Contractors who wash facades and solar panels, hoist tools to roofs or fight small fires need a battery-powered heavy-lift hexacopter. A crew of two brings it on a trailer, fits the kit for the day and flies in the wet. The maker is a specialist that sells about 150 a year through trained dealers, who fit the kits, hold spares and repair the aircraft with hand tools.

The maker machines, cuts, bends and welds metal. Its suppliers cast, mould and form plastics and rubber, print, build electronics and apply finishes. Nobody in the chain laminates to order, but catalogue parts can be bought.

| Need | Target or limit |
|---|---|
| Payload | 20 kg |
| Mass ready to fly, without payload | 40 kg |
| Hover with payload | 20 min |
| Diagonal wheelbase; propellers (dealers' stands and spares) | 2,300 mm; 36 inch |
| Size on the trailer, arms on | 2.3 × 2.3 m, 0.85 m high |
| Kit mounting under the centre | four M6 at 260 × 152 mm, 260 mm clear below |
| Accessory mounting ahead of it | two rows of three M6, 318 mm apart, 100 mm pitch; 5 kg in all |
| Kit supply | M12 L-coded, 5 pins; 51.8 V nominal, 12 A; CAN |
| Washing hose guided at the nose | 16 mm outside, couplings on; 200 N pull |
| Inspection camera | steadied, from level to straight down |
| Battery change | in the field, no loose tools but a key, no lift over 8 kg |
| Level touchdown, full load | 2 g |
| One drive lost, full load | stay level, hold heading, land |
| Weather | rain and washing spray |

# The design

**What the load asks of six rotors**

I size for 66 kg at take-off, not 60, because the structure comes out heavier than the brief allows (see the check). Hover then needs 66 × 9.81 / 6 = 108 N a rotor. My blade estimate, to be confirmed on a thrust stand, gives that at 2,700 rpm and 4.2 N m, and 238 N at 4,000 rpm and 9.2 N m. Full thrust is 6 × 238 / 647 = 2.2 g, which is the flight load case.

**Fitting the ring on the trailer**

| Choice | Option | Result |
|---|---|---|
| Rotor ring | Regular hexagon, 2,300 wheelbase | At its best angle it needs 2,316 mm square: too big |
| | **Corner arms at 45°, short side arms** | 2,054 × 1,891 mm with blades folded |
| Arms | Folding | Six joints in the most loaded tubes, for room that isn't needed |
| | **Fixed, with folding blades** | Fits as it is |
| Arm tube | 30/27 mm | 214 MPa, and 2.5 times as limp |
| | **40/37 mm** | 116 MPa |
| Energy | One 66 Ah pack | About 14 kg to lift |
| | **Two 33 Ah packs** | 7.2 kg each, with drawer |
| Turning order | Alternating | Any failure can be trimmed, but control about one axis is lost |
| | **Two left, two right, one of each** | Full control after a front or side failure |

The corner motors stand at x ±718, y ±898 and the side motors at x ±980. A side motor is 936 mm from the corner motors next to it, which leaves 21 mm between tips. That is the price of the short side arms.

**Arms and the box that holds them**

Each arm is a bought carbon tube. From the clamp's edge to the motor is 818 mm, so full thrust gives 238 × 0.818 = 195 N m, and 195,000 / 1,683 mm³ = 116 MPa. The root clamp grips 80 mm, two diameters, with four M5 bolts; a cross bolt stops the tube turning, and a bonded sleeve props the wall round it.

The clamps lie between a 3 mm lower plate and a 2 mm deck. With mid-planes 58.5 mm apart, each arm pulls the plate and pushes the deck with 195 / 0.0585 = 3.3 kN. The deck has a 146 × 226 mm opening for the distribution board, so six posts support it at the opening's ends.

**Drives**

A bought frameless outrunner drives each propeller directly. It is rated at 5.5 N m and 10 N m peak, against the 4.2 and 9.2 needed. The peak's 8% margin rests on my blade estimate, so the thrust stand has to confirm it before release. Two 6001 bearings sit in the motor base: the lower one takes the lift against a shoulder, and the upper one slides on a wave washer. The bell has six windows for cooling air. The speed controller lies in the pod under its motor, so only supply and signal run through the arm.

**Batteries that slide out**

Two packs hold 66 Ah × 51.8 V = 3.4 kWh. Each is bonded into a bent drawer on acetal rails, entered from the tail. An index plunger locks it at home and stops it again after 200 mm, with its weight still on the rails. Plugs are fitted by hand. In hover each pack gives 85 A, and 270 A at full thrust, of 330 A allowed for 10 s.

**Kit, hose and camera**

The four M6 threads are in two aluminium beams across the belly's floor, which also carry the drawers. The threads end blind, 10 mm deep, so a long bolt can't reach a pack. At 2.2 g the narrower beam bends with 10 N m, half of each drawer's weight included: 10,000 / 87 mm³ = 115 MPa, of 240. Two threaded rails ahead take the accessories.

The hose enters sideways between two opposed hooks on the front brace. One hook alone bears 200 N at about 14 MPa (200 × 18 / 392, times 1.35 for its curve, plus direct pull), of PA12's 48. The brace is worse off: supported only at the legs, it sees 200 × 523 / 4 / 167 mm³ = 157 MPa, of 240.

The camera hangs on four rubber dampers with direct-drive roll and pitch motors. It sits 9 mm off the roll axis to balance the pitch motor. A 5 mm imbalance of 0.2 kg needs 0.01 N m, of 0.05.

**Air in, water out**

Two 92 mm fans draw air through grilles in the bonnet and the roof, blow it past the packs and out through fifteen slots in the door. Under each grille a tray catches the water, and the air turns in under a hood and over a 12 mm collar. Spouts drip into a gutter on the fan bridge, so no hose is tied to a cover.

**Pieces**

| Pieces | Material | Process and what it asks |
|---|---|---|
| Lower plate, hubs, hub plates | aluminium 7075-T6 | laser; hubs milled |
| Deck, backing strips, gimbal plate | aluminium 6061-T6 | laser; flat |
| Belly, door, drawers, bulkheads, fan bridges, brackets | aluminium 5052-H32 | laser and bend; 1.5 mm inside radii |
| Clamps, pods, tees | aluminium 6061-T6 | milled from two sides |
| Motor bases, bells, leg sockets | aluminium 6061-T6 | turned, pockets and windows milled; fits cut in one chucking |
| Skid frames, braces | aluminium 6061-T6 | tube bent; sawn |
| Beams, payload rails | aluminium 6061-T6 | sawn bar, drilled; two beams milled down beside their bosses |
| Motor shafts | stainless steel 420 | turned |
| Side shells, roof, trays | ASA | vacuum-formed; draft, no undercuts |
| Bonnet, tail panel | ASA | cut, bent hot |
| Vents, hoods, gutters, gimbal arms, camera housing and case, hose parts | PA12 | powder printing; no tools at 150 a year |
| Drawer rails | acetal | sawn profile |
| Seals, bungs | foam, EPDM | cut; seam seals extruded |

Bought: arm tubes, blades, motors, bearings, controllers, packs, connectors, avionics, fans, radar, camera, dampers, lock and plungers.

**Leads**

Each pack feeds the distribution board by two 16 mm² leads. Two 6 mm² leads (28 A in hover, 90 A peak) and one throttle lead run inside each arm, through a rubber bung at its outer end. The board fuses the kit socket at 15 A; a full battery's 58.8 V stays under the connector's 63 V.

**Building and mending it**

The clamps' lower halves, sockets, posts and bulkheads go on the lower plate, then the board, skids, belly with its drawers and door, braces and gimbal. The side shells follow. Each arm is wired on the bench and pushed in through its shell, leads first. The deck closes the box, the lugs are screwed down through its opening, and the hatch shuts. Avionics, fan bridges, covers and propellers come last. The legs' cross bolts lie below the shell, so with its tees undone a skid comes off and the body stays closed.

**Check against the brief**

- Payload 20 kg: lift met by calculation, at 2.2 times hover thrust. Strength isn't shown yet: the arm tube's 116 MPa must be set against its maker's figure, and the deck's buckling under 3.3 kN an arm worked out.
- Mass 40 kg: **missed**, about 46 kg. Aluminium plates and ASA shells are the reason. Catalogue carbon sheet can't win back 6 kg, as lower plate and deck weigh only about 4 kg together, and nobody in the chain laminates shells to order. Question to the buyer: is 46 kg acceptable, plus about 3 kg for the rear drives added below?
- Hover 20 min: 3.4 kWh / 8.7 kW = 23 min to empty. To be tested; the reserve is thin.
- Wheelbase and propellers: met, 2,301 mm and 36 inch.
- Trailer: met, 2,054 × 1,891 × about 740 mm, of 2,300 × 2,300 × 850.
- Kit threads: met, four M6 at 260 × 152 mm, but the two latch knobs hang up to 36 mm below the floor between them, so a kit needs brackets that stand it clear. Clear height: met, 297 mm under a pulled latch knob, for the 260 asked.
- Accessories: threads met, two rows of three M6, 318 mm apart at 100 mm pitch; 5 kg at 2.2 g puts 18 N on each rail screw on average. To be tested.
- Kit supply: met, 51.8 V and CAN on an M12 L-coded socket; it bears 16 A and its fuse 15 A, against 12 A.
- Hose: size met, the mouth is 19 mm for a 16 mm hose; the pull is to be tested.
- Camera: range met, 30° up to 90° down; steadiness to be tested.
- Battery change: met, 7.2 kg of 8 allowed, with the door's key, as long as the kit leaves the latch knobs in reach.
- Touchdown 2 g: to be tested. The leg tube sees about 70 MPa at its bolt hole, of 240. The plate's ears are weaker, at about 240 MPa of some 500 if the load spreads evenly, with the braces ignored. How it really spreads from the 46 mm socket flanges has to be worked out before release.
- One drive lost: **partly missed**. With a front or side drive dead I estimate 205 N at most from any rotor, so it keeps level and heading, but at about 8 N m, over the motors' steady 5.5, and must land at once. With a rear one dead, holding heading would take 324 N of the 238 available, so it gives up heading and lands level. Each rear pod must therefore get a second drive underneath, turning the other way, so that one is left there when the other dies; it pushes where the upper one pulls, so its fixed bearing needs the shoulder on the other side. Each pair may give no more than one drive's full thrust, or eight drives would draw 8 × 90 / 2 = 360 A from each pack, of 330; hover time, loads and control have to be worked out again with the added mass. To be tested.
- Rain and spray: to be tested.
- 150 a year: the processes suit it; not costed.
- Repair with hand tools: met for skids, arms, motors and blades, which are all screwed on. A motor's own parts are pressed and bonded, so it is swapped whole.

The model below still has a single drive on each rear arm. I'll release it only when the second ones are in, the thrust stand has confirmed the peak torque, the strength left open above is shown and the buyer has answered on mass.

design.py (build123d, millimetres) builds the pieces and their assembly, and ends with product, the parts list, where each made piece names the folder of its shop programs. Its other words: bodies: what moves as one, the first standing still; joins: how the copies of a body hold; joints: a tree, each at 0 in the pose drawn; after: joints that move first; holds_by: the pair that keeps a setting, or hand, or load; stops: copies that meet at the end of a range; cables: drawn only; order: each copy with the way it comes from, and how far; show: about six seconds of the product at work; comes_out: pulls right out; along: threaded on before the wire is fixed; carries: the load of its use; yearly: how many are made in a year; spec: the ratings, loads, sizes and flows of such a product; drives: what moves each axis; tools: tool points with their payload; balances: it walks, flies, swims or balances. Part 1 of 5:

FILE: design.py
"""Heavy-lift utility hexacopter: 2300 wheelbase, 36 inch propellers, 20 kg payload.

The airframe's datum is the middle of the rotors at the height of the arms; the nose points to -y and port is +x.
"""

import functools
import math

from build123d import *


# ---------------------------------------------------------------- Layout
ARM_Z = 540  # arms' axes above the floor
CORNER_ROOT = 180  # the corner arms cross the centre line this far from the datum
CORNER_ANGLE = 45
CORNER_REACH, SIDE_REACH = 1016, 980  # from the centre line to the motor, along the arm
BODY_MID = 20  # body and landing gear are centred this far aft
# The turns do not alternate round the ring, and the flight controller has a mixer of its own for them. With a front or a side drive dead it keeps control of all four axes;
# with a rear one dead and the payload on, it stays level by giving up its heading, and lands.
ARMS = [  # name, where it crosses the centre line, heading, reach, turn (1 is anticlockwise), propeller's angle
    ("front port", -CORNER_ROOT, -CORNER_ANGLE, CORNER_REACH, -1, 82),
    ("side port", 0, 0, SIDE_REACH, -1, 85),
    ("rear port", CORNER_ROOT, CORNER_ANGLE, CORNER_REACH, 1, 98),
    ("rear starboard", CORNER_ROOT, 180 - CORNER_ANGLE, CORNER_REACH, -1, 82),
    ("side starboard", 0, 180, SIDE_REACH, 1, 95),
    ("front starboard", -CORNER_ROOT, 180 + CORNER_ANGLE, CORNER_REACH, 1, 98),
]

# ---------------------------------------------------------------- Threads: pitch, clearance hole, clinch nut's hole
PITCH = {3: 0.5, 4: 0.7, 5: 0.8, 6: 1, 10: 1, 16: 1, 22: 1}
CLEAR = {3: 3.4, 4: 4.5, 5: 5.5, 6: 6.6}
CLINCH = {3: 4.2, 4: 5.4}
LEAD_IN = 0.5

# ---------------------------------------------------------------- Arms
TUBE_D, TUBE_WALL, TUBE_L = 40, 1.5, 845  # 37/40 carbon tube
TUBE_END = 53  # short of the motor's axis
BUSH_BORE, BUSH_L, BUSH_LIP = 30, 8, 1.5  # keeps the leads off the tube's sawn end
BUNG_T, BUNG_SQUEEZE, BUNG_GRIP = 6, 0.8, 0.2  # seals the tube's outer mouth and grips the leads
BOLT_SLEEVE_L, BOLT_SLEEVE_WALL, BOLT_SLEEVE_PILLAR, BOLT_SLEEVE_PLAY = 14, 1.5, 9, 0.2  # props the tube and keeps the leads off each cross bolt
SEAT_D = TUBE_D + 0.1
SPLIT = 0.5  # each half of a clamp stands this far from the tube's axis
CLAMP_L, CLAMP_W, CLAMP_H = 80, 45, 28  # root clamp
CLAMP_BOLTS, CLAMP_TAP = (64, 52), 12
CLAMP_EAR, CLAMP_EARS_W, CLAMP_EAR_R = 16, 64, 3.5
CLAMP_POCKET, CLAMP_POCKET_X, CLAMP_POCKET_DEPTH, POCKET_R = (29, 28), 21.5, 5.5, 5.5

# ---------------------------------------------------------------- Motor pod, about the motor's axis at the arm's height
POD_START, POD_STEP, POD_NOSE = -94, -47.5, 31  # the nose is measured at the keel
POD_KEEL, POD_CHINE, POD_TOP = -24, 4, 10
POD_KEEL_W, POD_NOSE_R, POD_FLARE = 36, 10, 30
POD_FLARE_OUT = (POD_CHINE - POD_KEEL) * math.tan(math.radians(POD_FLARE))
POD_W = POD_KEEL_W + 2 * POD_FLARE_OUT
CRADLE_END_R = 5
POD_SCREW_Y, POD_SCREW_Z, POD_SCREW_ROOM = 24.5, -8, 8
POD_CLAMP_X = (-88, -58)
MOTOR_SCREW_X = 20.5
POD_CLAMP_SCREWS = [(x, y) for x in POD_CLAMP_X for y in (-POD_SCREW_Y, POD_SCREW_Y)]
MOTOR_SCREWS = [(x, y) for x in (-MOTOR_SCREW_X, MOTOR_SCREW_X) for y in (-POD_SCREW_Y, POD_SCREW_Y)]
POD_PIN_X = POD_CLAMP_X[0]  # cross screw that keeps the motor upright
TUBE_HOLES = [(CLAMP_L / 2, 5.2), (TUBE_L + TUBE_END + POD_PIN_X, 4.2)]  # place and size of the two cross holes
BAY, BAY_X, BAY_FLOOR = (67, 36), -7.5, -20  # room for the controller
NOSE_POCKET_X, NOSE_POCKET_FLOOR = 20, -4  # lightens the nose
CHANNEL_W = 24  # cable way from the tube; its floor is the bay's, below the tube's bore
CAP_END, CAP_W, CAP_SHOULDER, CAP_BLOCK_W, CAP_TOP, CAP_R, CAP_CHAMFER, CAP_TAP = -49, 60, 15, 46, 42, 4, 2, 9
CAP_POCKET, CAP_POCKET_X, CAP_CEILING = (22, 36), -70, 36
CAP_GROOVES, CAP_GROOVE_W, CAP_GROOVE_PITCH, CAP_GROOVE_DEPTH = 4, 6, 9.5, 3.5
PHASE_X, DRAIN_X = -33, -48  # the phase leads rise here, and water leaves the pod there
ESC, ESC_X, ESC_HOLES, ESC_TAP = (60, 34, 16), -7, (-20, 20), 8
ESC_BLOCK, BULLET_D, BULLET_PITCH, PHASE_Z = (8, 28, 9), 6, 8, 0.5  # the phase leads lie over the controller and plug into its far end
ESC_SCREWS, ESC_SCREW_Z, ESC_SCREW_ROOM = [(ESC_X + x, 0) for x in ESC_HOLES], POD_KEEL + 2, 6.5

# ---------------------------------------------------------------- Motor, in the pod's coordinates
MOTOR_D = 94
BASE_Z, BASE_FLOOR, BASE_RIBS, BASE_TOP = POD_TOP, 13, 25, 29
BASE_WALL, BASE_LEDGE, BASE_CHAMFER, BASE_RIB_W, BASE_NOTCH_W, BASE_TAP = 2, 0.5, 2, 9, 30, 8.5
BASE_DRAIN_D, BASE_DRAIN_Z = 3, BASE_FLOOR + 1.6
SHOULDER_D, SHOULDER_Z, POST_D, POST_TOP = 42, 30, 36, 55
STATOR_PLAY = 0.06  # for the adhesive
BEARING_BORE, BEARING_D, BEARING_W, BEARING_RING = 12, 28, 8, 17.1  # 6001
BEARING_SEAT, POST_BORE, LOWER_BEARING_Z = BEARING_D - 0.01, 25, 18  # K7: the lower ring takes the lift against a shoulder
FLOATING_SEAT = BEARING_D + 0.02  # H7: the upper ring slides on a wave washer
WAVE_WASHER, WAVE_ROOM, WAVE_SQUEEZE = (23, 27.6, 0.3), 1.4, 0.2  # 3.4 high when free; it presses with 40 N
WAVE_Z = POST_TOP - BEARING_W - WAVE_ROOM
STATOR_D, STATOR_H, STATOR_SLOTS, STATOR_YOKE, COIL_HEAD = 81, 25, 36, 56, 2.5  # 8125
MAGNETS, AIR_GAP, MAGNET_T = 42, 0.5, 2.5
BELL_Z, BELL_CEILING, BELL_TOP, BELL_BORE, BELL_CHAMFER = 30, 58.5, 61.5, 91, 1.5
BELL_BOSS_D, HUB_Z = 40, 70
BELL_WINDOWS, BELL_WINDOW_R, BELL_SPOKE, WINDOW_CORNER = 6, (26, 42), 8, 3.5
SHAFT_SEAT, SHAFT_PRESS, SPIGOT_D, SPIGOT_PLAY, SPIGOT_H, SHAFT_TAP = 13, 0.04, 16, 0.05, 3, 12
SHAFT_Z = LOWER_BEARING_Z + 0.5  # the shaft ends inside the bearing, so that the retainer clamps the inner rings
RETAINER_T, SPACER_BORE, BEARING_SPAN = 2, BEARING_BORE + 0.2, POST_TOP - LOWER_BEARING_Z - 2 * BEARING_W

# ---------------------------------------------------------------- Propeller
PROP_PCD = 30
HINGE_X, HINGE_D = 32, 6.1
HINGE_BOLT_L, HINGE_SHANK = 25, 15  # the blade swings on the plain shank
HUB_W, HUB_T, HUB_BLOCK_L = 30, 4, 36
LUG_R, LUG_T, LUG_L = 13, 8, 20
WASHER_D, WASHER_T = 24, 0.5
HUB_H = HUB_T + LUG_T + 2 * WASHER_T
BLADE_Z = HUB_Z + HUB_T + WASHER_T + LUG_T / 2
FOLD = 93.5  # a blade's swing to the hub's block
BLADE = [  # from the hinge: chord, thickness, pitch angle, lead, rise
    (19, 25, 7.6, 0, 0, 0), (34, 36, 8, 9, -3, -1), (54, 54, 8, 19, -8, -2.5), (84, 62, 7.5, 23, -10, -2.5), (110, 61.5, 6.7, 22.5, -9.5, -1.3), (135, 60, 6, 21, -8, 0),
    (170, 56.5, 5.3, 19, -6.5, 1.3), (205, 53, 5, 17, -5, 2), (240, 50, 4.7, 15.5, -4.3, 2), (280, 46, 4.4, 14, -4, 1), (315, 42, 4, 13, -4, -1), (345, 38, 3.6, 12, -4, -3),
    (370, 34, 3.2, 11.5, -4.5, -5), (390, 29, 2.8, 11, -6, -8), (412, 19, 2, 10, -10, -14), (425, 7, 1.4, 10, -15, -20)]
AEROFOIL = [(1, 0.05), (0.7, 0.38), (0.4, 0.6), (0.15, 0.48), (0.03, 0.22), (0, 0), (0.04, -0.2), (0.2, -0.38), (0.5, -0.33), (0.8, -0.16), (1, -0.05)]

PLATE_T, DECK_T = 3, 2
PLATE_TOP, PLATE_Z, DECK_Z, DECK_TOP = -CLAMP_H, -CLAMP_H - PLATE_T, CLAMP_H, CLAMP_H + DECK_T
PLATE_X, PLATE_EAR_X, PLATE_EAR_L, PLATE_L = 190, 233, 66, 940
PLATE_FRONT, PLATE_REAR = BODY_MID - PLATE_L / 2, BODY_MID + PLATE_L / 2
TONGUE_W, TONGUE_FRONT = 84, -548
PLATE_WINDOWS = [(0, 0, 90, 130), (0, 195, 90, 90), (0, 365, 90, 130), (0, -325, 110, 190), (126, 130, 72, 150), (126, -130, 72, 150),
                 (112, 410, 80, 80), (112, -385, 80, 50)]  # x, y, width, length
DECK_X, DECK_FRONT, DECK_REAR = 165, -562, 600
DECK_WINDOWS = [(0, -285, 110, 110), (0, -388, 230, 50), (100, 410, 70, 90)]
HATCH_OPENING, HATCH, HATCH_T, HATCH_R = (146, 226), (170, 250), 1.5, 16  # the board lifts out here
HATCH_SCREWS, GASKET_T, GASKET_SQUEEZE = [(158, 150), (90, 238)], 2, 0.6
HATCH_Z = DECK_TOP + GASKET_T - GASKET_SQUEEZE
DECK_POST_D, DECK_POST_X, DECK_POST_Y, DECK_POST_TAP = 8, 76, 132, 10  # they keep the deck from buckling at the hatch's ends
WINDOW_R = 15
BULKHEAD_X, BULKHEAD_T, BULKHEAD_FLANGE = 188, 1.5, 20
BULKHEAD_SCREW_Y, BULKHEAD_FEET, BULKHEAD_HEADS = 12, (-150, -60, 60, 150), (-130, 130)
BULKHEAD_LUGS, BULKHEAD_LUG_Z = (-110, 110), -10
GROMMET_D, WIDE_GROMMET_D = 12, 16
NOSE_WAY, SIGNAL_WAY = (0, -500), (20, 150)  # cable ways through the deck; the hatch has none
TONGUE_HOLE_Y = -498
BOARD, BOARD_T, BOARD_R, BOARD_SCREWS, STANDOFF_H = (140, 220), 2, 10, (120, 200), 8  # distribution board
BOARD_Z = PLATE_TOP + STANDOFF_H
PACK_TERMINALS, PACK_TERMINAL_Y, TERMINAL_H = (-33, -11, 11, 33), 92, 9  # minus, plus, plus, minus; the lugs are screwed on from above
POWER_PINS, POWER_PITCH, POWER_HOLE = 6, 2.54, 1.475  # each is a press-fit power terminal M6 of 350 A, with 6 x 6 pins
ARM_TERMINALS = [((46, -62), (62, -62)), ((62, -8), (62, 8)), ((62, 62), (46, 62))]  # plus and minus, port side, front to rear
BUS_PLUG, PACK_PLUGS, KEY_PLUG, KIT_PLUG = (0, 60), [(0, 40), (0, 20)], (30, 0), (-1.5, -50)
CONVERTER_OUTLET, KIT_OUTLET, MODULE_OUTLET, PLUG_H = (-24, -96), (24, -96), (24, 58), 10

# ---------------------------------------------------------------- Landing gear
LEG_D, LEG_WALL, LEG_BEND, LEG_PIN_D = 22, 2, 66, 5.2
LEG_TOP, LEG_FOOT, LEG_KNEE_Z = (208, 440), (300, 508), -94
SLEEVE_D, SLEEVE_WALL, SLEEVE_L = 36, 6.95, 830
SKID_Z = SLEEVE_D / 2 - ARM_Z
SOCKET_D, SOCKET_H, SOCKET_FLANGE_D, SOCKET_FLANGE_T, SOCKET_PCD, SOCKET_BOLT = 28, 52, 46, 7, 37, 45  # the cross bolt lies below the shell
SOCKET_BORE = LEG_D + 0.1
BRACE_D, BRACE_WALL, BRACE_Z, BRACE_GAP = 14, 1.5, -343, 14
BRACE_SHARE = (BRACE_Z - LEG_KNEE_Z) / (SKID_Z - LEG_KNEE_Z)
BRACE_X, BRACE_Y = (top + (foot - top) * BRACE_SHARE for top, foot in zip(LEG_TOP, LEG_FOOT))
BRACE_L = round(2 * (BRACE_X - BRACE_GAP))
TEE_ANGLE = math.degrees(math.acos((LEG_FOOT[0] - LEG_TOP[0]) / math.dist((*LEG_TOP, LEG_KNEE_Z), (*LEG_FOOT, SKID_Z))))
TEE_H, TEE_SPLIT, TEE_LEG, TEE_STUB, TEE_WAIST, TEE_R, TEE_ROUND = 14, 0.3, (28, 42), (42, 21), (21, 18), 6, 4
TEE_SCREWS, TEE_SCREW_Z, TEE_SCREW_ROOM, TEE_PLAY = [(17, -10), (18.5, 10)], 6, 6.2, 0.1
HOSE_CLAMP, HOSE_SCREWS, HOSE_SCREW_ROOM, HOSE_PILOT = (60, 46, 13), (40, 28), 7.2, 2.8
HOSE_EYE_D, HOSE_MOUTH = 22, 19  # the hose goes up crosswise between two hooks and turns into them
HOSE_HOOK_D, HOSE_HOOK_BACK, HOSE_HOOK_T = 42, 4, 12  # a hook is deepest in its back, and bears the whole payload alone

RIM_X, HULL_X, FLANK_X, SHELL_SHEET, SHELL_WALL, SKIRT = 172, 238, 252, 3, 2.1, 8
ROUND = [(0.36, 0.035), (0.7, 0.15), (0.9, 0.38), (0.99, 0.68)]  # shares of the way out, and of the way in to the crown
FULL = [(0.4, 0.09), (0.8, 0.22), (0.94, 0.44), (0.99, 0.72)]
SHOULDER = [  # ribs: y and z on the rim, y and z on the flat crown
    (-597, 82, -486, 60), (-595, 102, -480, 68), (-580, 117, -466, 74), (-545, 127, -442, 79), (-485, 140, -402, 86), (-400, 157, -345, 96),
    (-295, 170, -265, 108), (-187, 181, -180, 115), (-70, 181, -70, 109), (70, 177, 60, 98), (250, 165, 210, 85), (420, 150, 350, 72),
    (540, 138, 435, 64), (605, 129, 475, 60), (636, 117, 492, 56), (646, 94, 497, 49), (634, 64, 490, 37), (590, 26, 468, 16),
    (520, -14, 435, -4), (430, -34, 380, -12), (250, -36, 220, -13), (0, -36, 0, -13), (-240, -36, -220, -13), (-400, -36, -365, -12),
    (-480, -26, -425, -5), (-535, 5, -460, 15), (-569, 38, -479, 38), (-588, 63, -486, 51)]
HULL = [
    (-589, 76, -514, 58), (-562, 96, -495, 69), (-480, 104, -440, 74), (-250, 104, -240, 74), (0, 104, 0, 74), (280, 104, 260, 68), (500, 100, 460, 62),
    (600, 90, 515, 56), (630, 66, 535, 46), (626, 36, 538, 26), (610, 0, 534, 0), (594, -35, 524, -24), (568, -58, 505, -37), (510, -66, 465, -42),
    (400, -68, 380, -43), (220, -68, 210, -43), (0, -68, 0, -43), (-220, -68, -210, -43), (-380, -68, -360, -43), (-460, -69, -430, -43), (-508, -66, -466, -40),
    (-534, -45, -484, -29), (-557, -10, -497, -6), (-578, 25, -508, 20), (-591, 54, -515, 42)]
FLANK_WINDOWS = [[(-442, 64), (-436, 0), (-176, 0), (-176, 104), (-306, 86)], [(-144, 102), (-144, 0), (377, 0), (392, 57), (102, 83)]]
FLANK_WINDOW_R = 6
FLANK_PANEL = [(-449, 70), (-443, -7), (384, -7), (400, 63), (102, 91), (-176, 111), (-306, 93)]
FLANK_T = 2
FLANK_PANEL_X = FLANK_X - SHELL_WALL - FLANK_T
ARM_HOLE_D, ARM_HOLE_DEPTH = 42, 110
LEG_NOTCH_W, LEG_NOTCH_R, LEG_NOTCH_X, LEG_NOTCH_Z = 34, 8.5, 225, -54
BUTTON_AT, BUTTON_W, BUTTON_D, BUTTON_L = (-123, 35), 26, 22, 24
BRACKET_Y, BRACKET_W, BRACKET_T, BRACKET_H, BRACKET_START, BRACKET_SCREW = (-365, 80, 365), 40, 1.5, 26, 147, 156
STRIP_T, STRIP_H, STRIP_GLUE = 3, 8, 0.1  # stiffens the shell's rim and carries the seal
SEAL_T, SEAL_H, SEAL_SQUEEZE, SEAL_FRONT, SEAL_REAR = 6, 4, 1.4, -545, 612  # a splash lip under the covers' edges

COVER_X, COVER_T, COVER_SCREW_X = 171.5, 2.5, 110
NOSE_Y, BONNET_LIP = -598, -540
BONNET = [(-187, 181.5), (-400, 158), (NOSE_Y, 117), (NOSE_Y, 66), (-575, DECK_Z - COVER_T), (BONNET_LIP, DECK_Z - COVER_T)]
BONNET_RADII, BONNET_SCREW_Y = [1000, 24, 20, 4], -551
ROOF_SHEET, ROOF_WALL, ROOF_BASE = 3, 2.2, 100
SEAM_GAP, SEAM_PLAY, SEAM_T, SEAM_SQUEEZE, SEAM_L = 2, 0.1, 1.6, 0.6, 333  # a rubber H-section closes each seam across the top, from side seal to side seal
SEAM_FLANGE, SEAM_LEDGE = 4, 7  # its reach over and under each cover's edge; a lead-in lies beyond each lip
SEAM_KINK = math.degrees(math.atan2(BONNET[0][1] - BONNET[1][1], BONNET[0][0] - BONNET[1][0]))  # bonnet and tail panel fall away from the roof by this
ROOF_FLAT, ROOF_FALL = [(BONNET[0][0] + SEAM_GAP, BONNET[0][1]), (-102, BONNET[0][1])], 0.11
ROOF_SWEEP, ROOF_ENDS = [ROOF_FLAT[1], (70, 177), (250, 165), (420, 150), (572, 134)], ((1, 0), (1, -ROOF_FALL))
ROOF_LIP, TAIL_Y, ROOF_SLOPE = 12, 652, math.degrees(math.atan(ROOF_FALL))
TAIL_EDGE = (ROOF_SWEEP[-1][0] + ROOF_LIP + SEAM_GAP, ROOF_SWEEP[-1][1] - (ROOF_LIP + SEAM_GAP) * ROOF_FALL)
TAIL_DROP = (TAIL_Y - TAIL_EDGE[0]) * math.tan(math.radians(ROOF_SLOPE + SEAM_KINK))
TAIL = [(572, DECK_Z - COVER_T), (618, DECK_Z - COVER_T), (TAIL_Y, TAIL_EDGE[1] - TAIL_DROP), TAIL_EDGE]
TAIL_RADII, TAIL_SCREW_Y = [4, 26], 586
HUMP_Z, HUMP_X, HUMP_R, HUMP_TURN = 189, 138, 40, 50
HUMP_SINK = HUMP_R * (1 - math.cos(math.radians(HUMP_TURN)))
HUMP_FLAT = [(-110, 180.5), (-45, HUMP_Z), (75, HUMP_Z)]
HUMP_SWEEP = [HUMP_FLAT[-1], (250, 175), (420, 155), (560, 134)]
ANTENNA_AT, ANTENNA_W, ANTENNA_H, ANTENNA_R, ANTENNA_HOLE_D, LEAD_HOLE_D = (126, -140), 32, 10, 6, 12, 6
LIGHT = [(253, -495), (246, NOSE_Y), (-246, NOSE_Y), (-253, -495)]
LIGHT_R, LIGHT_Z, TAPE_T, TAPE_H, LENS_T, LENS_H = 68, 82, 1.5, 16, 3, 20
PILOT_Y, PILOT, PILOT_SCREWS, PILOT_HOLE_Y = -538, (64, 84, 11), [(-22, 10), (22, 10)], 18  # camera housing on the bonnet
PILOT_BARREL_D, PILOT_D, PILOT_L, PILOT_Z, PILOT_FRONT = 26, 16, 26, 12, -40
PILOT_RIBS, PILOT_RIB_W, PILOT_RIB_H = (17, 23, 29), 2.5, 2
LAMP, LAMP_Z = (64, 12, 10), 48  # work lamp under the nose

VENT_W, VENT_OPENING_W, VENT_T, VENT_MARGIN = (206, 222), 186, 4, 7
VENT_Y = (-264, 0)  # middles of the fan bridges
VENT_ARCH = [[(-336, 167.5), (-285, 182), (-245, 187), (-192, 184)], [(-102, 183.5), (-60, 194), (-20, 198), (70, 191)]]
VENT_SLOTS, VENT_SLOT_W, VENT_PITCH, VENT_ROW, VENT_BAR = 9, 11.5, 20, 26, 4  # too narrow for a finger
VENT_ROWS, VENT_LOUVRES, VENT_LOUVRE_PITCH = (3, 4), (3, 3), 15
VENT_FLUTE, VENT_FLUTE_START = 1.6, 3  # the ribs run unbroken from the front edge, and the cross bars lie so far below them
VENT_POSTS, VENT_POST_D, VENT_POST_BORE, VENT_POST_FLOOR = (140, 96), 12, 8.4, 6
VENT_SPACER, VENT_SKIRT, VENT_SKIRT_TOP = (8, 30), 1.2, 70  # the grille stands on spacers, and its skirt is bonded into the tray
DRIP_Z, DRIP_TOP, DRIP_SHEET, DRIP_WALL = 6, 35, 2, 1.4  # under each grille a tray catches the water and ducts the air to the fan
DRIP_FLOOR, DRIP_DRAFT, DRIP_R, DRIP_PLAY, DRIP_GLUE = DRIP_Z + DRIP_WALL, 3, 2.5, 1, 0.1
COLLAR_H, COLLAR_FOOT, HOOD_D, HOOD_Z, HOOD_RIM, HOOD_RISE, HOOD_WALL = 12, 5, 112, 32, 5, 3, 1.2  # the air turns in under a hood and over a collar
SPOUT_X, SPOUT_BACK, SPOUT_D, SPOUT_BORE, SPOUT_L, SPOUT_FLANGE = 40, 11, 5.6, 3.5, 16, (8, 0.6)  # two spouts drain each tray
GUTTER_W, GUTTER_Y, GUTTER_RIM, GUTTER_BAND, GUTTER_FALL, GUTTER_WALL = 108, (-94, -47), DRIP_FLOOR - SPOUT_L - 2, 6, 14, 1.2  # the spouts drip into it, so no hose is tied to a cover
GUTTER_SUMP, NIPPLE_Y, NIPPLE_L, BARB = (92, 12), -64, 12, (6.4, 4)  # two hoses lead from its nipples to fittings in the belly's floor
GUTTER_LUG, GUTTER_LUG_Y, GUTTER_PILOT = (8, 12), -58, 2.3
GUTTER_FLOOR = GUTTER_RIM - GUTTER_BAND - GUTTER_FALL
BRIDGE_X, BRIDGE_L, BRIDGE_TOP, BRIDGE_T, BRIDGE_FOOT = 90, 130, 122, 1.2, 20
BRIDGE_SCREWS, BRIDGE_ARCH, BRIDGE_RELIEF = (202, 112), (78, 66), (100, 15.5)
FILTER_D, FILTER_T = 102, 8  # the tray presses its rim

# ---------------------------------------------------------------- Belly and payload station
BELLY_X, BELLY_T, BELLY_Z, SHEET_R = 168, 1.2, -207, 1.5
BELLY_FLOOR = BELLY_Z + BELLY_T
BELLY_FRONT, BELLY_REAR = -390, 270  # ends of the floor
BELLY_CHEEK_FRONT = [(-412, -203), (-505, -62), (-562, 24), (PLATE_FRONT - 7, 24)]
BELLY_CHEEK_REAR = [(PLATE_REAR + 7, 24), (606, 24), (578, -26), (486, -72)]
BELLY_FLANGE, BELLY_FLANGE_W, BACKING = (-440, 480), 16.5, (15, 3)  # a strip backs each flange up to its bend
BELLY_SCREW_X, BELLY_SCREW_Y = BELLY_X + SHEET_R + BACKING[0] / 2, (-415, -375, -250, -100, 100, 230, 340, 415, 455)  # closest at the legs
BELLY_FLAP_X, BELLY_FLAP_KNEE, BELLY_FLAP_TOP = 165, -115, -2
LIP, LIP_Y, LIP_SCREWS, LIP_SCREW_Y = (300, 36, 1.5), -390, (-120, 0, 120), -380  # strip along the floor's front edge
PAYLOAD_RAIL, PAYLOAD_RAKES, PAYLOAD_RAIL_X, PAYLOAD_RAIL_Y = (14, 290, 12), (6, 12), 159, -240
PAYLOAD_SCREWS, PAYLOAD_HOLES = (-125, -35, 60), (-100, 0, 100)
BEAM, BEAM_Y, HARD_POINT_X = (328, 12, 8), (-76, 76, 228), 130  # they carry the drawers, and the first two the kit's load under the rotors' middle
BEAM_BOSS, HARD_POINT_TAP, HARD_POINT_DRILL = (16, 15), 10, 12  # the kit's threads end blind in bosses, so that no bolt reaches a drawer or a pack
KIT_SOCKET_Y, KIT_SOCKET, KIT_FLANGE, REAR_DRAIN_Y = -260, (16, 15), (20, 4), -245  # M12 L-coded panel socket
DRAIN_D, DRAIN_L, DRAIN_HEAD, PANEL_NUT = 10, 7, (14, 3), (14, 3)  # bulkhead fitting and thin nut M10 x 1

# ---------------------------------------------------------------- Two battery drawers and their door
PACK, PACK_X, PACK_R = (136, 290, 88), 83, 5  # 14S 33 Ah
PACK_LEAD_X, PACK_SIGNAL_X, PACK_LEAD_Z = 45, 32, -115
LATCH_Y, LATCH_D, LATCH_L, LATCH_PIN, LATCH_TRAVEL = BEAM_Y[1], 10, 20, 5, 5  # index plunger M10 x 1
LATCH_BEVEL, LATCH_CATCH, LATCH_SLOT = (4.5, 4), 3, (8, 5.4)  # the pin cannot turn: its bevel looks aft, and is higher than the pin stands in the drawer's way
LATCH_HEX, LATCH_KNOB, LATCH_BEAM_W = (13, 6), (21, 20), 20
TRAY_T, TRAY_X, TRAY_Z, TRAY_PLAY = 1.5, 75, BELLY_Z + 17.5, 0.5
LATCH_Z = TRAY_Z + LATCH_CATCH - LATCH_TRAVEL - LATCH_L
CUSHION, CUSHION_SQUEEZE, CUSHION_Z, BUFFER_Z = (110, 20, 8), 2, 38, 18  # at the pack's ends and on the front stop
TAPE, TAPE_X, FOAM_R = (30, 260, 4), 50, 3  # bonds the pack to the drawer, clear of the latch's pin
TRAY_END = PACK[1] / 2 + CUSHION[2] - CUSHION_SQUEEZE + TRAY_T
TRAY_SKI, TRAY_SKI_ANGLE, TRAY_TAPER = 11, 30, 20  # the nose rides up the mouth's ramp and over the latch's pin
TRAY_WALL, TRAY_NECK, TRAY_H, TRAY_FLANGE = (62, 50), (22, 64), 96, 17.5  # half widths and heights of the end walls
TRAY_WINDOW, OUT_STOP, DRAWER_TRAVEL = (50, 35), 200, 420  # the pin drops into the window, whose front end stops the drawer before its weight leaves the rail
PULL, PULL_Z, CARRY, HANDLE_H, HANDLE_TAP = (96, 10, 4), 16, (320, 12, 5), 35, 11  # bow handles: centres, bar and thread
RAIL_X, RUNNER_X, RAIL_LIP_X, RAIL_WALL, RAIL_GROOVE = 79, 64, 70.5, 3, 2.5
RAIL_RUN = TRAY_Z - BELLY_FLOOR - BEAM[2]  # the groove's floor, above the beams
RAIL_SCREW_X, RAIL_PILOT, RAIL_BEVEL = 71, 2.8, (2, 1)  # the drawer's tapered corners ride up the bevel
MOUTH, MOUTH_FLARE, MOUTH_SILL, MOUTH_STEP, MOUTH_SCREW_X = (236, 240, 266), 4.5, 3.2, 0.3, 30  # the rails' end, the throat and the lip
RAIL_L = 2 * (MOUTH[0] - BEAM_Y[1])
STOP, STOP_T, STOP_SCREWS, STOP_SCREW_Y = (290, 20, 46), 1.5, (-120, -40, 40, 120), -12  # the drawers' front stop
STOP_Y = -TRAY_END - CUSHION[2] + CUSHION_SQUEEZE
DOOR_T, DOOR_X, DOOR_TONGUE, DOOR_AWAY = 1.2, 165, (90, 14), 420  # it comes right off
DOOR_Y = PLATE_REAR + DOOR_T
DOOR = [(MOUTH[2] - DOOR_TONGUE[1], BELLY_FLOOR), (BELLY_REAR + 2, BELLY_FLOOR), (DOOR_Y, -70), (DOOR_Y, PLATE_TOP + 6)]
OUTLETS, OUTLET, OUTLET_PITCH = 15, (130, 8), 20  # the cooling air leaves by the door, after the packs
LOCK_Z, LOCK_D, LOCK_FLAT, LOCK_L, LOCK_DRIVE, LOCK_TAP = -48, 16, 13.5, 25, 7, 9
LOCK_CAM, LOCK_CAM_Z, LOCK_SLOT = (30, 20, 3), -LOCK_L - 0.2, (66, 4)
PLUG, PLUG_DEPTH, PLUG_TRAVEL, POLE_X = (36, 18, 45), 12, 14, 9  # each pack is plugged in by hand, from below
INLET_X, INLET_Y, INLET_FLANGE, INLET_SCREWS, INLET_H = 32, 270, (60, 24, 4), 50, 11

# ---------------------------------------------------------------- Gimbal, about the crossing of its axes, and radar
GIMBAL_AT = (0, -526, -162)
CAMERA_X = -9  # balances the pitch motor about the roll axis
ROLL, PITCH_RANGE, OVERRUN = (-40, 40), (-30, 90), 5  # the stop lugs meet so far outside each range
STOP_LUG_R, STOP_LUG_ANGLE, STOP_LUG_L = (18, 23), 20, 10
CAMERA, CAMERA_R, CAMERA_WALL, CAMERA_LENSES, LENS_OUT = (64, 66, 58), 16, 2.5, [(10, 38), (-19.5, 20)], 7
CAMERA_FACE, CAMERA_CORE, CAMERA_SCREWS, KEY_HOLE_D = 5, (44, 38), (-11, 11), 4
PANCAKE_D, PANCAKE_BORE, PANCAKE_SCREWS, PANCAKE_TAP, PANCAKE_GAP = 34, 6, 20, 6, 0.3
PANCAKE_HOLES = (PANCAKE_SCREWS / 2, -PANCAKE_SCREWS / 2)
PANCAKE_ROTOR_L, PANCAKE_L = 7, 16
YOKE_X, YOKE_Y, YOKE_T, YOKE_W, YOKE_R, YOKE_DISC = CAMERA_X + CAMERA[0] / 2 + PANCAKE_L, 52, 5, 20, 10, 36
HANGER_Y = YOKE_Y + YOKE_T + PANCAKE_L
HANGER_W, HANGER_COLUMN_D, HANGER_COLUMN_Y, HANGER_COLUMN_Z, HANGER_FLANGE, HANGER_SCREWS = 22, 30, 22, 72, (54, 30, 8), 42
DAMPER_H, DAMPER_D, DAMPER_NECK, DAMPER_LIP, DAMPER_PITCH = 17, 16, 7, 10, 52
GIMBAL_PLATE, GIMBAL_PLATE_T, GIMBAL_HOLE_Y = 70, 3, 26
GIMBAL_PLATE_Y = GIMBAL_AT[1] + HANGER_COLUMN_Y
GIMBAL_PLATE_Z = PLATE_Z - DAMPER_H - GIMBAL_PLATE_T
HANGER_TOP = GIMBAL_PLATE_Z - GIMBAL_AT[2]
DRIVER, DRIVER_SOCKET = (28, 30, 7), (10, 4)
YOKE_GROOVE = (3, 2.5)  # leads the camera's loom into the pitch motor's shaft
RADAR, RADAR_Y, RADAR_Z, RADAR_TAP = (54, 32, 64), -550, -10, 9
RADAR_BRACKET_W, RADAR_BRACKET_T, RADAR_SCREW_X, RADAR_SCREW_Z, RADAR_FOOT_Y = 34, 1.5, 10, 8, -537

# ---------------------------------------------------------------- Avionics on the deck's centre line
CONVERTER, CONVERTER_Y = (64, 70, 18), -180
CONTROLLER, CONTROLLER_Y, PAD_T = (54, 72, 24), 226, 4
POWER_MODULE, POWER_MODULE_X = (26, 48, 14), 54  # one on each side of the flight controller
BUS_HUB, BUS_HUB_Y = (64, 46, 16), 320
RECEIVER, RECEIVER_Y = (64, 50, 16), 405
RADIO, RADIO_Y = (64, 80, 22), 530
LINK_ANTENNA, LINK_ANTENNA_AT = (70, 18, 2), (270, 20)  # inside each flank panel, outboard of all metal
MODULE_SCREWS, MODULE_EAR = 76, 2
MODULE_Y = (CONVERTER_Y, BUS_HUB_Y, RECEIVER_Y, RADIO_Y)
FAN, FAN_T, FAN_PITCH, FAN_BORE, FAN_HUB, FAN_FLANGE, FAN_STRUT = 92, 25, 82.5, 88.2, 37, 4, 3

# ---------------------------------------------------------------- Cables
PACK_LEAD, ARM_LEAD, PHASE_LEAD, LOOM, SIGNAL, THIN, FINE = 7.8, 5.2, 4.2, 4, 3, 2, 1.5  # 16, 6 and 4 mm2 silicone wire; looms
DRAIN_HOSE = 7  # silicone, bore 5
LEAD_GAP, PACK_RUN_Z, SIGNAL_Z, SIGNAL_RUN_Z, SOCKET_Z, SOCKET_DEPTH = 8, 6, 7, 15, 8, 2
LEAD_Z = BOARD_Z + BOARD_T + TERMINAL_H
LANE_X, NOSE_LANE_X, LANE_PITCH, CLIP, CLIP_Y, NOSE_CLIP_Y = 120, 17.5, 3.2, (12, 12, 12), (-215, -90, 110, 350), -352  # the looms run outside the fan bridges
CLIPS = [(side * LANE_X, y) for side in (1, -1) for y in CLIP_Y] + [(side * NOSE_LANE_X, NOSE_CLIP_Y) for side in (1, -1)]

LOW, HIGH = (Align.CENTER, Align.CENTER, Align.MIN), (Align.CENTER, Align.CENTER, Align.MAX)
FLIP = Rotation(180, 0, 0)


# ================================================================ Helpers
def grid(across, along, x=0, y=0):
    """The four corners of a hole pattern."""
    return [(x + i * across / 2, y + j * along / 2) for i in (-1, 1) for j in (-1, 1)]


def ring(pcd):
    """Four holes on a circle, off the axes."""
    return grid(pcd / math.sqrt(2), pcd / math.sqrt(2))


def at_height(points, z):
    return [(x, y, z) for x, y in points]


def facing(point, way):
    """A place whose z points that way."""
    return Plane(point, z_dir=way).location


def height(path, y):
    """The z of a side view's polyline at y."""
    (y0, z0), (y1, z1) = next(pair for pair in zip(path, path[1:]) if min(pair)[0] <= y <= max(pair)[0])
    return z0 + (z1 - z0) * (y - y0) / (y1 - y0)


def outline(points, radius=0):
    """A polygon with round corners, as a sketch."""
    with BuildSketch(mode=Mode.PRIVATE) as shape:
        with BuildLine():
            FilletPolyline(*points, radius=radius, close=True) if radius else Polyline(*points, close=True)
        make_face()
    return shape.sketch


def bent(path, radii, t):
    """The section of a sheet that lies to the left of the path; radii are those inside the bends."""
    points = [Vector(p) for p in path]
    ways = [(b - a).normalized() for a, b in zip(points, points[1:])]
    lefts = [Vector(-w.Y, w.X) for w in ways]
    other = [p + (a + b) * (t / (1 + a.dot(b))) for p, a, b in zip(points, lefts[:1] + lefts, lefts + lefts[-1:])]
    turns_left = [a.cross(b).Z > 0 for a, b in zip(ways, ways[1:])]
    with BuildSketch(mode=Mode.PRIVATE) as section:
        with BuildLine():
            FilletPolyline(*points, radius=[r + t * left for r, left in zip(radii, turns_left)])
            FilletPolyline(*other, radius=[r + t * (not left) for r, left in zip(radii, turns_left)])
            Line(points[0], other[0])
            Line(points[-1], other[-1])
        make_face()
    return section.sketch


def bore(places, d, depth):
    """Holes that run down from these places, in the part that is being built."""
    with Locations(*places):
        Cylinder(d / 2, depth, align=HIGH, mode=Mode.SUBTRACT)


def tapped(places, d, depth):
    """Blind threads, drilled three pitches deeper."""
    bore(places, d, depth)
    bore(places, d - PITCH[d], depth + 3 * PITCH[d])


def from_below(points, z):
    return [Location((x, y, z)) * FLIP for x, y in points]


def turned(points):
    """A solid of revolution about z, from its half section."""
    with BuildPart(mode=Mode.PRIVATE) as part:
        revolve(Plane.XZ * outline(points), Axis.Z)
    return part.part


# ================================================================ Places, from the airframe's datum
AIRFRAME = Location((0, 0, ARM_Z))
MOTORS = [Location((0, root, 0), (0, 0, heading)) * Pos(reach, 0, 0) for _, root, heading, reach, _, _ in ARMS]
TUBES = [motor * Pos(-TUBE_END - TUBE_L, 0, 0) for motor in MOTORS]
CLAMPS = [tube * Pos(CLAMP_L / 2, 0, 0) for tube in TUBES]
PROPS = [motor * Rot(0, 0, arm[5]) for motor, arm in zip(MOTORS, ARMS)]
HINGES = [prop * Rot(0, 0, half) * Pos(HINGE_X, 0, BLADE_Z) for prop in PROPS for half in (0, 180)]
ROOT_BOLTS = [tuple((clamp * Pos(x, y, 0)).position)[:2] for clamp in CLAMPS for x, y in grid(*CLAMP_BOLTS)]
CROSS_BOLTS = [tuple(clamp.position)[:2] for clamp in CLAMPS]
SIDES = [Location(), Location((0, 2 * BODY_MID, 0), (0, 0, 180))]  # port or front, and the same turned about the body's middle
LEGS = grid(2 * LEG_TOP[0], 2 * LEG_TOP[1], y=BODY_MID)
SOCKET_SCREWS = [(x + u, y + v) for x, y in LEGS for u, v in ring(SOCKET_PCD)]
BULKHEAD_ROWS = (PLATE_FRONT + BULKHEAD_SCREW_Y, PLATE_REAR - BULKHEAD_SCREW_Y)
BULKHEAD_LOW = [(x, y) for y in BULKHEAD_ROWS for x in BULKHEAD_FEET]
BULKHEAD_HIGH = [(x, y) for y in BULKHEAD_ROWS for x in BULKHEAD_HEADS]
BELLY_SCREWS = [(side * BELLY_SCREW_X, y) for side in (1, -1) for y in BELLY_SCREW_Y]
BRACKET_SCREWS = [(side * BRACKET_SCREW, y) for side in (1, -1) for y in BRACKET_Y]
COVER_SCREWS = [(side * COVER_SCREW_X, y) for y in (BONNET_SCREW_Y, TAIL_SCREW_Y) for side in (1, -1)]
BRIDGE_FEET = [p for y in VENT_Y for p in grid(*BRIDGE_SCREWS, y=y)]
VENT_SCREWS = [p for y in VENT_Y for p in grid(*VENT_POSTS, y=y)]
MODULE_EARS = [(side * MODULE_SCREWS / 2, y) for y in MODULE_Y for side in (1, -1)]
HATCH_FIXINGS = [p for pattern in HATCH_SCREWS for p in grid(*pattern)]
DECK_POSTS = [(x, y) for x in (-DECK_POST_X, 0, DECK_POST_X) for y in (-DECK_POST_Y, DECK_POST_Y)]
DECK_WAYS = [NOSE_WAY, SIGNAL_WAY, (-SIGNAL_WAY[0], SIGNAL_WAY[1])]
SPOUT_Y = [arch[0][0] + VENT_MARGIN + SPOUT_BACK for arch in VENT_ARCH]
GUTTER_SCREWS = [(side * ((GUTTER_W + GUTTER_LUG[0]) / 2 - GUTTER_WALL), GUTTER_LUG_Y) for side in (1, -1)]
DRAINS = [(side * SPOUT_X, y) for y in (VENT_Y[0] + NIPPLE_Y, REAR_DRAIN_Y) for side in (1, -1)]
DAMPERS = grid(DAMPER_PITCH, DAMPER_PITCH, y=GIMBAL_PLATE_Y)
RADAR_FEET = [(side * RADAR_SCREW_X, RADAR_FOOT_Y) for side in (1, -1)]
PAYLOAD_FIXINGS = [(side * PAYLOAD_RAIL_X, PAYLOAD_RAIL_Y + y) for side in (1, -1) for y in PAYLOAD_SCREWS]
LIP_FIXINGS = [(x, LIP_SCREW_Y) for x in LIP_SCREWS]
HARD_POINTS = [(side * HARD_POINT_X, y) for y in BEAM_Y[:2] for side in (1, -1)]
BAYS = [Pos(side * PACK_X, 0, 0) for side in (1, -1)]
BEAM_HOLES = [side * PACK_X + end * RAIL_SCREW_X for side in (1, -1) for end in (1, -1)]
MOUTH_HOLES = [side * PACK_X + end * MOUTH_SCREW_X for side in (1, -1) for end in (1, -1)]
RAIL_FIXINGS = [(x, y) for x in BEAM_HOLES for y in BEAM_Y] + [(x, BEAM_Y[2]) for x in MOUTH_HOLES]
STOP_FIXINGS = [(x, STOP_Y + STOP_SCREW_Y) for x in STOP_SCREWS]
LATCHES = [(side * PACK_X, LATCH_Y) for side in (1, -1)]
INLETS = [(side * INLET_X, INLET_Y) for side in (1, -1)]
INLET_EARS = [(x + end * INLET_SCREWS / 2, y) for x, y in INLETS for end in (1, -1)]
PULL_PLACE = Location((0, TRAY_END, TRAY_Z + PULL_Z), (-90, 0, 0))
CARRY_PLACE = Location((0, 0, TRAY_Z + TRAY_H + TRAY_T), (0, 0, 90))
CHIN = (Vector(0, *BONNET[3]) - Vector(0, *BONNET[4])).normalized()
LAMP_PLACE = Plane(Vector(0, *BONNET[4]) + CHIN * ((LAMP_Z - BONNET[4][1]) / CHIN.Z), x_dir=(1, 0, 0), z_dir=(0, -CHIN.Z, CHIN.Y)).location
BONNET_SLOPE = math.degrees(math.atan2(BONNET[1][1] - BONNET[2][1], BONNET[1][0] - BONNET[2][0]))
PILOT_PLACE = Location((0, PILOT_Y, height(BONNET, PILOT_Y)), (BONNET_SLOPE, 0, 0))
PILOT_EYE = Pos(0, PILOT_FRONT, PILOT_Z + 2) * Rot(90 - BONNET_SLOPE / 2, 0, 0)
GIMBAL = Location(GIMBAL_AT)
CAMERA_PLACE = GIMBAL * Pos(CAMERA_X, 0, 0)
LOCK = Plane((0, DOOR_Y, LOCK_Z), x_dir=(0, 0, 1), z_dir=(0, 1, 0)).location
FANS = [Location((0, y, BRIDGE_TOP - BRIDGE_T - FAN_T)) for y in VENT_Y]


def tee_place(x, y):
    """Where the brace meets the leg at that corner: x runs along the brace, and the leg lies in the XY plane."""
    inward = Vector(-x, 0, 0)
    up = Vector(x * (LEG_TOP[0] - LEG_FOOT[0]), y * (LEG_TOP[1] - LEG_FOOT[1]), LEG_KNEE_Z - SKID_Z)
    return Plane((x * BRACE_X, BODY_MID + y * BRACE_Y, BRACE_Z), x_dir=inward, z_dir=inward.cross(up)).location


TEES = [tee_place(x, y) for y in (-1, 1) for x in (1, -1)]
HOSE_AT = Location((0, BODY_MID - BRACE_Y, BRACE_Z))


# ================================================================ Centre frame
def both_sides(half):
    return half + [(-x, y) for x, y in reversed(half)]


def make_lower_plate():
    flare = PLATE_EAR_X - PLATE_X
    half = [(TONGUE_W / 2, TONGUE_FRONT), (TONGUE_W / 2, PLATE_FRONT), (PLATE_EAR_X, PLATE_FRONT), (PLATE_EAR_X, PLATE_FRONT + PLATE_EAR_L), (PLATE_X, PLATE_FRONT + PLATE_EAR_L + flare),
            (PLATE_X, PLATE_REAR - PLATE_EAR_L - flare), (PLATE_EAR_X, PLATE_REAR - PLATE_EAR_L), (PLATE_EAR_X, PLATE_REAR)]
    with BuildPart() as plate:
        extrude(outline(both_sides(half), [6, 2, 18, 18, 18, 18, 18, 18, 18, 18, 18, 18, 18, 18, 2, 6]), PLATE_T, dir=(0, 0, 1))
        extrude(windows(PLATE_WINDOWS), PLATE_T, mode=Mode.SUBTRACT)
        with BuildSketch():
            with Locations((0, DOOR_Y + LOCK_CAM_Z - LOCK_CAM[2] / 2)):
                SlotOverall(*LOCK_SLOT)  # the lock's cam rises into it
            with Locations(*INLETS):
                RectangleRounded(PLUG[0] + 1, PLUG[1] + 1, 2)
        extrude(amount=PLATE_T, mode=Mode.SUBTRACT)
        for points, d in ((ROOT_BOLTS, CLEAR[5]), (SOCKET_SCREWS + BULKHEAD_LOW + BELLY_SCREWS + DECK_POSTS, CLEAR[4]), (grid(*BOARD_SCREWS) + RADAR_FEET + INLET_EARS, 3),
                          (DAMPERS, DAMPER_NECK), ([(0, TONGUE_HOLE_Y)], GROMMET_D)):
            bore(at_height(points, PLATE_T), d, PLATE_T)
    return plate.part


def windows(table):
    """Lightening windows, the same on both sides, as a sketch."""
    with BuildSketch(mode=Mode.PRIVATE) as cuts:
        for x, y, width, length in table:
            with Locations(*{(x, y), (-x, y)}):
                RectangleRounded(width, length, WINDOW_R)
    return cuts.sketch


def make_deck():
    with BuildPart() as deck:
        with BuildSketch():
            with Locations((0, (DECK_FRONT + DECK_REAR) / 2)):
                RectangleRounded(2 * DECK_X, DECK_REAR - DECK_FRONT, 6)
            RectangleRounded(*HATCH_OPENING, BOARD_R, mode=Mode.SUBTRACT)
        extrude(amount=DECK_T)
        extrude(windows(DECK_WINDOWS), DECK_T, mode=Mode.SUBTRACT)
        for points, d in ((ROOT_BOLTS, CLEAR[5]), (CROSS_BOLTS, 10), (BULKHEAD_HIGH + BRACKET_SCREWS + DECK_POSTS, CLEAR[4]), (COVER_SCREWS + BRIDGE_FEET, CLINCH[4]),
                          (MODULE_EARS + HATCH_FIXINGS, CLINCH[3]), (DECK_WAYS, WIDE_GROMMET_D)):
            bore(at_height(points, DECK_T), d, DECK_T)
    return deck.part


def make_deck_post():
    with BuildPart() as post:
        Cylinder(DECK_POST_D / 2, DECK_Z - PLATE_TOP, align=LOW)
        tapped([(0, 0, DECK_Z - PLATE_TOP), FLIP], 4, DECK_POST_TAP)
    return post.part


def make_hatch():
    with BuildPart() as hatch:
        with BuildSketch():
            RectangleRounded(*HATCH, HATCH_R)
        extrude(amount=HATCH_T)
        bore(at_height(HATCH_FIXINGS, HATCH_T), CLEAR[3], HATCH_T)
    return hatch.part

def make_hatch_gasket():
    with BuildPart() as gasket:
        with BuildSketch():
            RectangleRounded(*HATCH, HATCH_R)
            RectangleRounded(*HATCH_OPENING, BOARD_R, mode=Mode.SUBTRACT)
        extrude(amount=GASKET_T)
        bore(at_height(HATCH_FIXINGS, GASKET_T), CLEAR[3], GASKET_T)
    return gasket.part


def make_bulkhead():
    path = [(BULKHEAD_FLANGE, CLAMP_H), (0, CLAMP_H), (0, -CLAMP_H), (BULKHEAD_FLANGE, -CLAMP_H)]
    with BuildPart() as bulkhead:
        extrude(Plane.YZ * bent(path, [SHEET_R] * 2, BULKHEAD_T), BULKHEAD_X, both=True)
        bore(from_below([(x, BULKHEAD_SCREW_Y) for x in BULKHEAD_FEET], -CLAMP_H), CLINCH[4], BULKHEAD_T)
        bore([(x, BULKHEAD_SCREW_Y, CLAMP_H) for x in BULKHEAD_HEADS], CLINCH[4], BULKHEAD_T)
        bore([facing((x, 0, BULKHEAD_LUG_Z), (0, -1, 0)) for x in BULKHEAD_LUGS], CLINCH[4], BULKHEAD_T)
    return bulkhead.part


def clamp_outline():
    end, ear = CLAMP_L / 2, CLAMP_L / 2 - CLAMP_EAR
    side = [(ear, CLAMP_W / 2), (ear, CLAMP_EARS_W / 2), (end, CLAMP_EARS_W / 2)]
    radii = [POCKET_R, CLAMP_EAR_R, CLAMP_EAR_R]
    return outline(both_sides(side + [(x, -y) for x, y in reversed(side)]), (radii + radii[::-1]) * 2)


def clamp_pockets():
    with BuildSketch(mode=Mode.PRIVATE) as pockets:
        with GridLocations(2 * CLAMP_POCKET_X, 0, 2, 1):
            RectangleRounded(*CLAMP_POCKET, POCKET_R)
    return pockets.sketch


def clamp_half():
    """Half a root clamp: the tube lies along x, the ribbed back looks down."""
    with BuildPart(mode=Mode.PRIVATE) as half:
        extrude(Plane.XY.offset(-CLAMP_H) * clamp_outline(), CLAMP_H - SPLIT)
        Cylinder(SEAT_D / 2, CLAMP_L, rotation=(0, 90, 0), mode=Mode.SUBTRACT)
        extrude(Plane.XY.offset(-CLAMP_H) * clamp_pockets(), CLAMP_POCKET_DEPTH, mode=Mode.SUBTRACT)
    return half.part


def make_root_saddle():
    with BuildPart() as saddle:
        add(clamp_half())
        bore(at_height(grid(*CLAMP_BOLTS), -SPLIT), 5 - PITCH[5], CLAMP_H)
        bore(at_height(grid(*CLAMP_BOLTS), -SPLIT) + from_below(grid(*CLAMP_BOLTS), -CLAMP_H), 5, CLAMP_TAP)
        bore([(0, 0, 0)], 5, CLAMP_H)
    return saddle.part


def make_root_cap():
    with BuildPart() as cap:
        add(clamp_half())
        bore(at_height(grid(*CLAMP_BOLTS) + [(0, 0)], 0), CLEAR[5], CLAMP_H)
    return cap.part


def make_arm_tube():
    with BuildPart() as tube:
        with BuildSketch(Plane.YZ):
            Circle(TUBE_D / 2)
            Circle(TUBE_D / 2 - TUBE_WALL, mode=Mode.SUBTRACT)
        extrude(amount=TUBE_L)
        for x, d in TUBE_HOLES:
            bore([(x, 0, TUBE_D)], d, 2 * TUBE_D)
    return tube.part


def make_tube_bush():
    hole, neck, lip = BUSH_BORE / 2, TUBE_D / 2 - TUBE_WALL, TUBE_D / 2 - 0.25
    return turned([(hole + 1, -BUSH_LIP), (lip, -BUSH_LIP), (lip, 0), (neck, 0), (neck, BUSH_L - 1), (neck - 1, BUSH_L), (hole + 1, BUSH_L), (hole, BUSH_L - 1), (hole, 1 - BUSH_LIP)])


def make_tube_bung():
    """It lies flat: x is the arm's y, and y its z. The leads are drawn through before their lugs and plug are crimped on."""
    with BuildPart() as bung:
        Cylinder(TUBE_D / 2 - TUBE_WALL + BUNG_SQUEEZE / 2, BUNG_T, align=LOW)
        bore([(side * LEAD_GAP, LEAD_Z, BUNG_T) for side in (1, -1)], ARM_LEAD - BUNG_GRIP, BUNG_T)
        bore([(0, LEAD_Z, BUNG_T)], SIGNAL - BUNG_GRIP, BUNG_T)
    return bung.part


def make_bolt_sleeve():
    """It lies in the tube, along x; the bolt passes through its pillar and the leads on either side."""
    outside = TUBE_D / 2 - TUBE_WALL - BOLT_SLEEVE_PLAY / 2
    with BuildPart() as sleeve:
        with BuildSketch(Plane.YZ):
            Circle(outside - BOLT_SLEEVE_WALL / 2)
            Rectangle(BOLT_SLEEVE_PILLAR, TUBE_D, mode=Mode.INTERSECT)
            add(Circle(outside, mode=Mode.PRIVATE) - Circle(outside - BOLT_SLEEVE_WALL, mode=Mode.PRIVATE))
        extrude(amount=BOLT_SLEEVE_L / 2, both=True)
        chamfer(sleeve.edges().filter_by(GeomType.CIRCLE).group_by(SortBy.RADIUS)[-1], LEAD_IN)
        bore([(0, 0, TUBE_D / 2)], CLEAR[5], TUBE_D)
    return sleeve.part


def make_distribution_board():
    with BuildPart() as board:
        with BuildSketch():
            RectangleRounded(*BOARD, BOARD_R)
            with Locations(*grid(*BOARD_SCREWS)):
                Circle(3.2 / 2, mode=Mode.SUBTRACT)
            with Locations(*[(x, PACK_TERMINAL_Y) for x in PACK_TERMINALS]), GridLocations(POWER_PITCH, POWER_PITCH, POWER_PINS, POWER_PINS):
                Circle(POWER_HOLE / 2, mode=Mode.SUBTRACT)
        extrude(amount=BOARD_T)
    return board.part


# ================================================================ Pod and motor
def pod_outline(out, start=POD_START):
    """The pod's plan, so far outside its keel."""
    half, nose = POD_KEEL_W / 2 + out, POD_NOSE + out
    with BuildSketch(mode=Mode.PRIVATE) as plan:
        with Locations(((start + nose) / 2, 0)):
            Rectangle(nose - start, 2 * half)
        fillet(plan.vertices().group_by(Axis.X)[-1], POD_NOSE_R + out)
    return plan.sketch


def make_pod():
    with BuildPart() as cradle:
        with Locations((-TUBE_END + CRADLE_END_R, 0, 0)):
            Cylinder(SEAT_D / 2, -POD_START, rotation=(0, 90, 0), align=HIGH)
        fillet(cradle.edges().filter_by(GeomType.CIRCLE).sort_by(Axis.X)[-1], CRADLE_END_R)
    with BuildPart() as pod:
        loft([Plane.XY.offset(POD_KEEL) * pod_outline(0), Plane.XY.offset(POD_CHINE) * pod_outline(POD_FLARE_OUT)], ruled=True)
        extrude(Plane.XY.offset(POD_CHINE) * pod_outline(POD_FLARE_OUT), POD_TOP - POD_CHINE)
        with Locations((POD_STEP, 0, -SPLIT)):
            Box(-POD_START, 2 * POD_W, 2 * POD_TOP, align=(Align.MAX, Align.CENTER, Align.MIN), mode=Mode.SUBTRACT)
        add(cradle.part, mode=Mode.SUBTRACT)
        with BuildSketch(Plane.XY.offset(BAY_FLOOR)):
            with Locations((BAY_X, 0)):
                RectangleRounded(*BAY, POCKET_R)
            with Locations((CHANNEL_W / 2 - TUBE_END, 0)):
                RectangleRounded(CHANNEL_W, CHANNEL_W, POCKET_R)
        extrude(amount=POD_TOP - BAY_FLOOR, mode=Mode.SUBTRACT)
        with BuildSketch(Plane.XY.offset(NOSE_POCKET_FLOOR)), Locations((NOSE_POCKET_X, 0)):
            RectangleRounded(BAY[1], BAY[1], POCKET_R)
        extrude(amount=POD_TOP - NOSE_POCKET_FLOOR, mode=Mode.SUBTRACT)
        bore(at_height(POD_CLAMP_SCREWS + MOTOR_SCREWS + [(POD_PIN_X, 0), (DRAIN_X, 0)], POD_TOP), CLEAR[4], POD_TOP - POD_KEEL)
        bore(at_height(POD_CLAMP_SCREWS + MOTOR_SCREWS, POD_SCREW_Z), POD_SCREW_ROOM, POD_SCREW_Z - POD_KEEL)
        bore(at_height(ESC_SCREWS, BAY_FLOOR), CLEAR[3], BAY_FLOOR - POD_KEEL)
        bore(at_height(ESC_SCREWS, ESC_SCREW_Z), ESC_SCREW_ROOM, ESC_SCREW_Z - POD_KEEL)
    return pod.part


def make_pod_cap():
    middle, length = (POD_START + CAP_END) / 2, CAP_END - POD_START
    with BuildPart() as cap:
        with BuildSketch(Plane.XY.offset(SPLIT)):
            with Locations((middle, 0)):
                RectangleRounded(length, CAP_W, CAP_R)
        extrude(amount=CAP_SHOULDER - SPLIT)
        with BuildSketch(Plane.XY.offset(CAP_SHOULDER)):
            with Locations((middle, 0)):
                RectangleRounded(length, CAP_BLOCK_W, CAP_R)
        extrude(amount=CAP_TOP - CAP_SHOULDER)
        chamfer(cap.edges().group_by(Axis.Z)[-1], CAP_CHAMFER)
        with Locations((middle, 0, 0)):
            Cylinder(SEAT_D / 2, length, rotation=(0, 90, 0), mode=Mode.SUBTRACT)
        with BuildSketch():
            with Locations((CAP_POCKET_X, 0)):
                RectangleRounded(*CAP_POCKET, POCKET_R)
        extrude(amount=CAP_CEILING, mode=Mode.SUBTRACT)
        with Locations((middle, 0, CAP_TOP)), GridLocations(0, CAP_GROOVE_PITCH, 1, CAP_GROOVES):
            Box(length, CAP_GROOVE_W, CAP_GROOVE_DEPTH, align=HIGH, mode=Mode.SUBTRACT)
        tapped(from_below(POD_CLAMP_SCREWS, SPLIT), 4, CAP_TAP)
        tapped(from_below([(POD_PIN_X, 0)], SEAT_D / 2 - 1), 4, CAP_TAP + 1)
    return cap.part
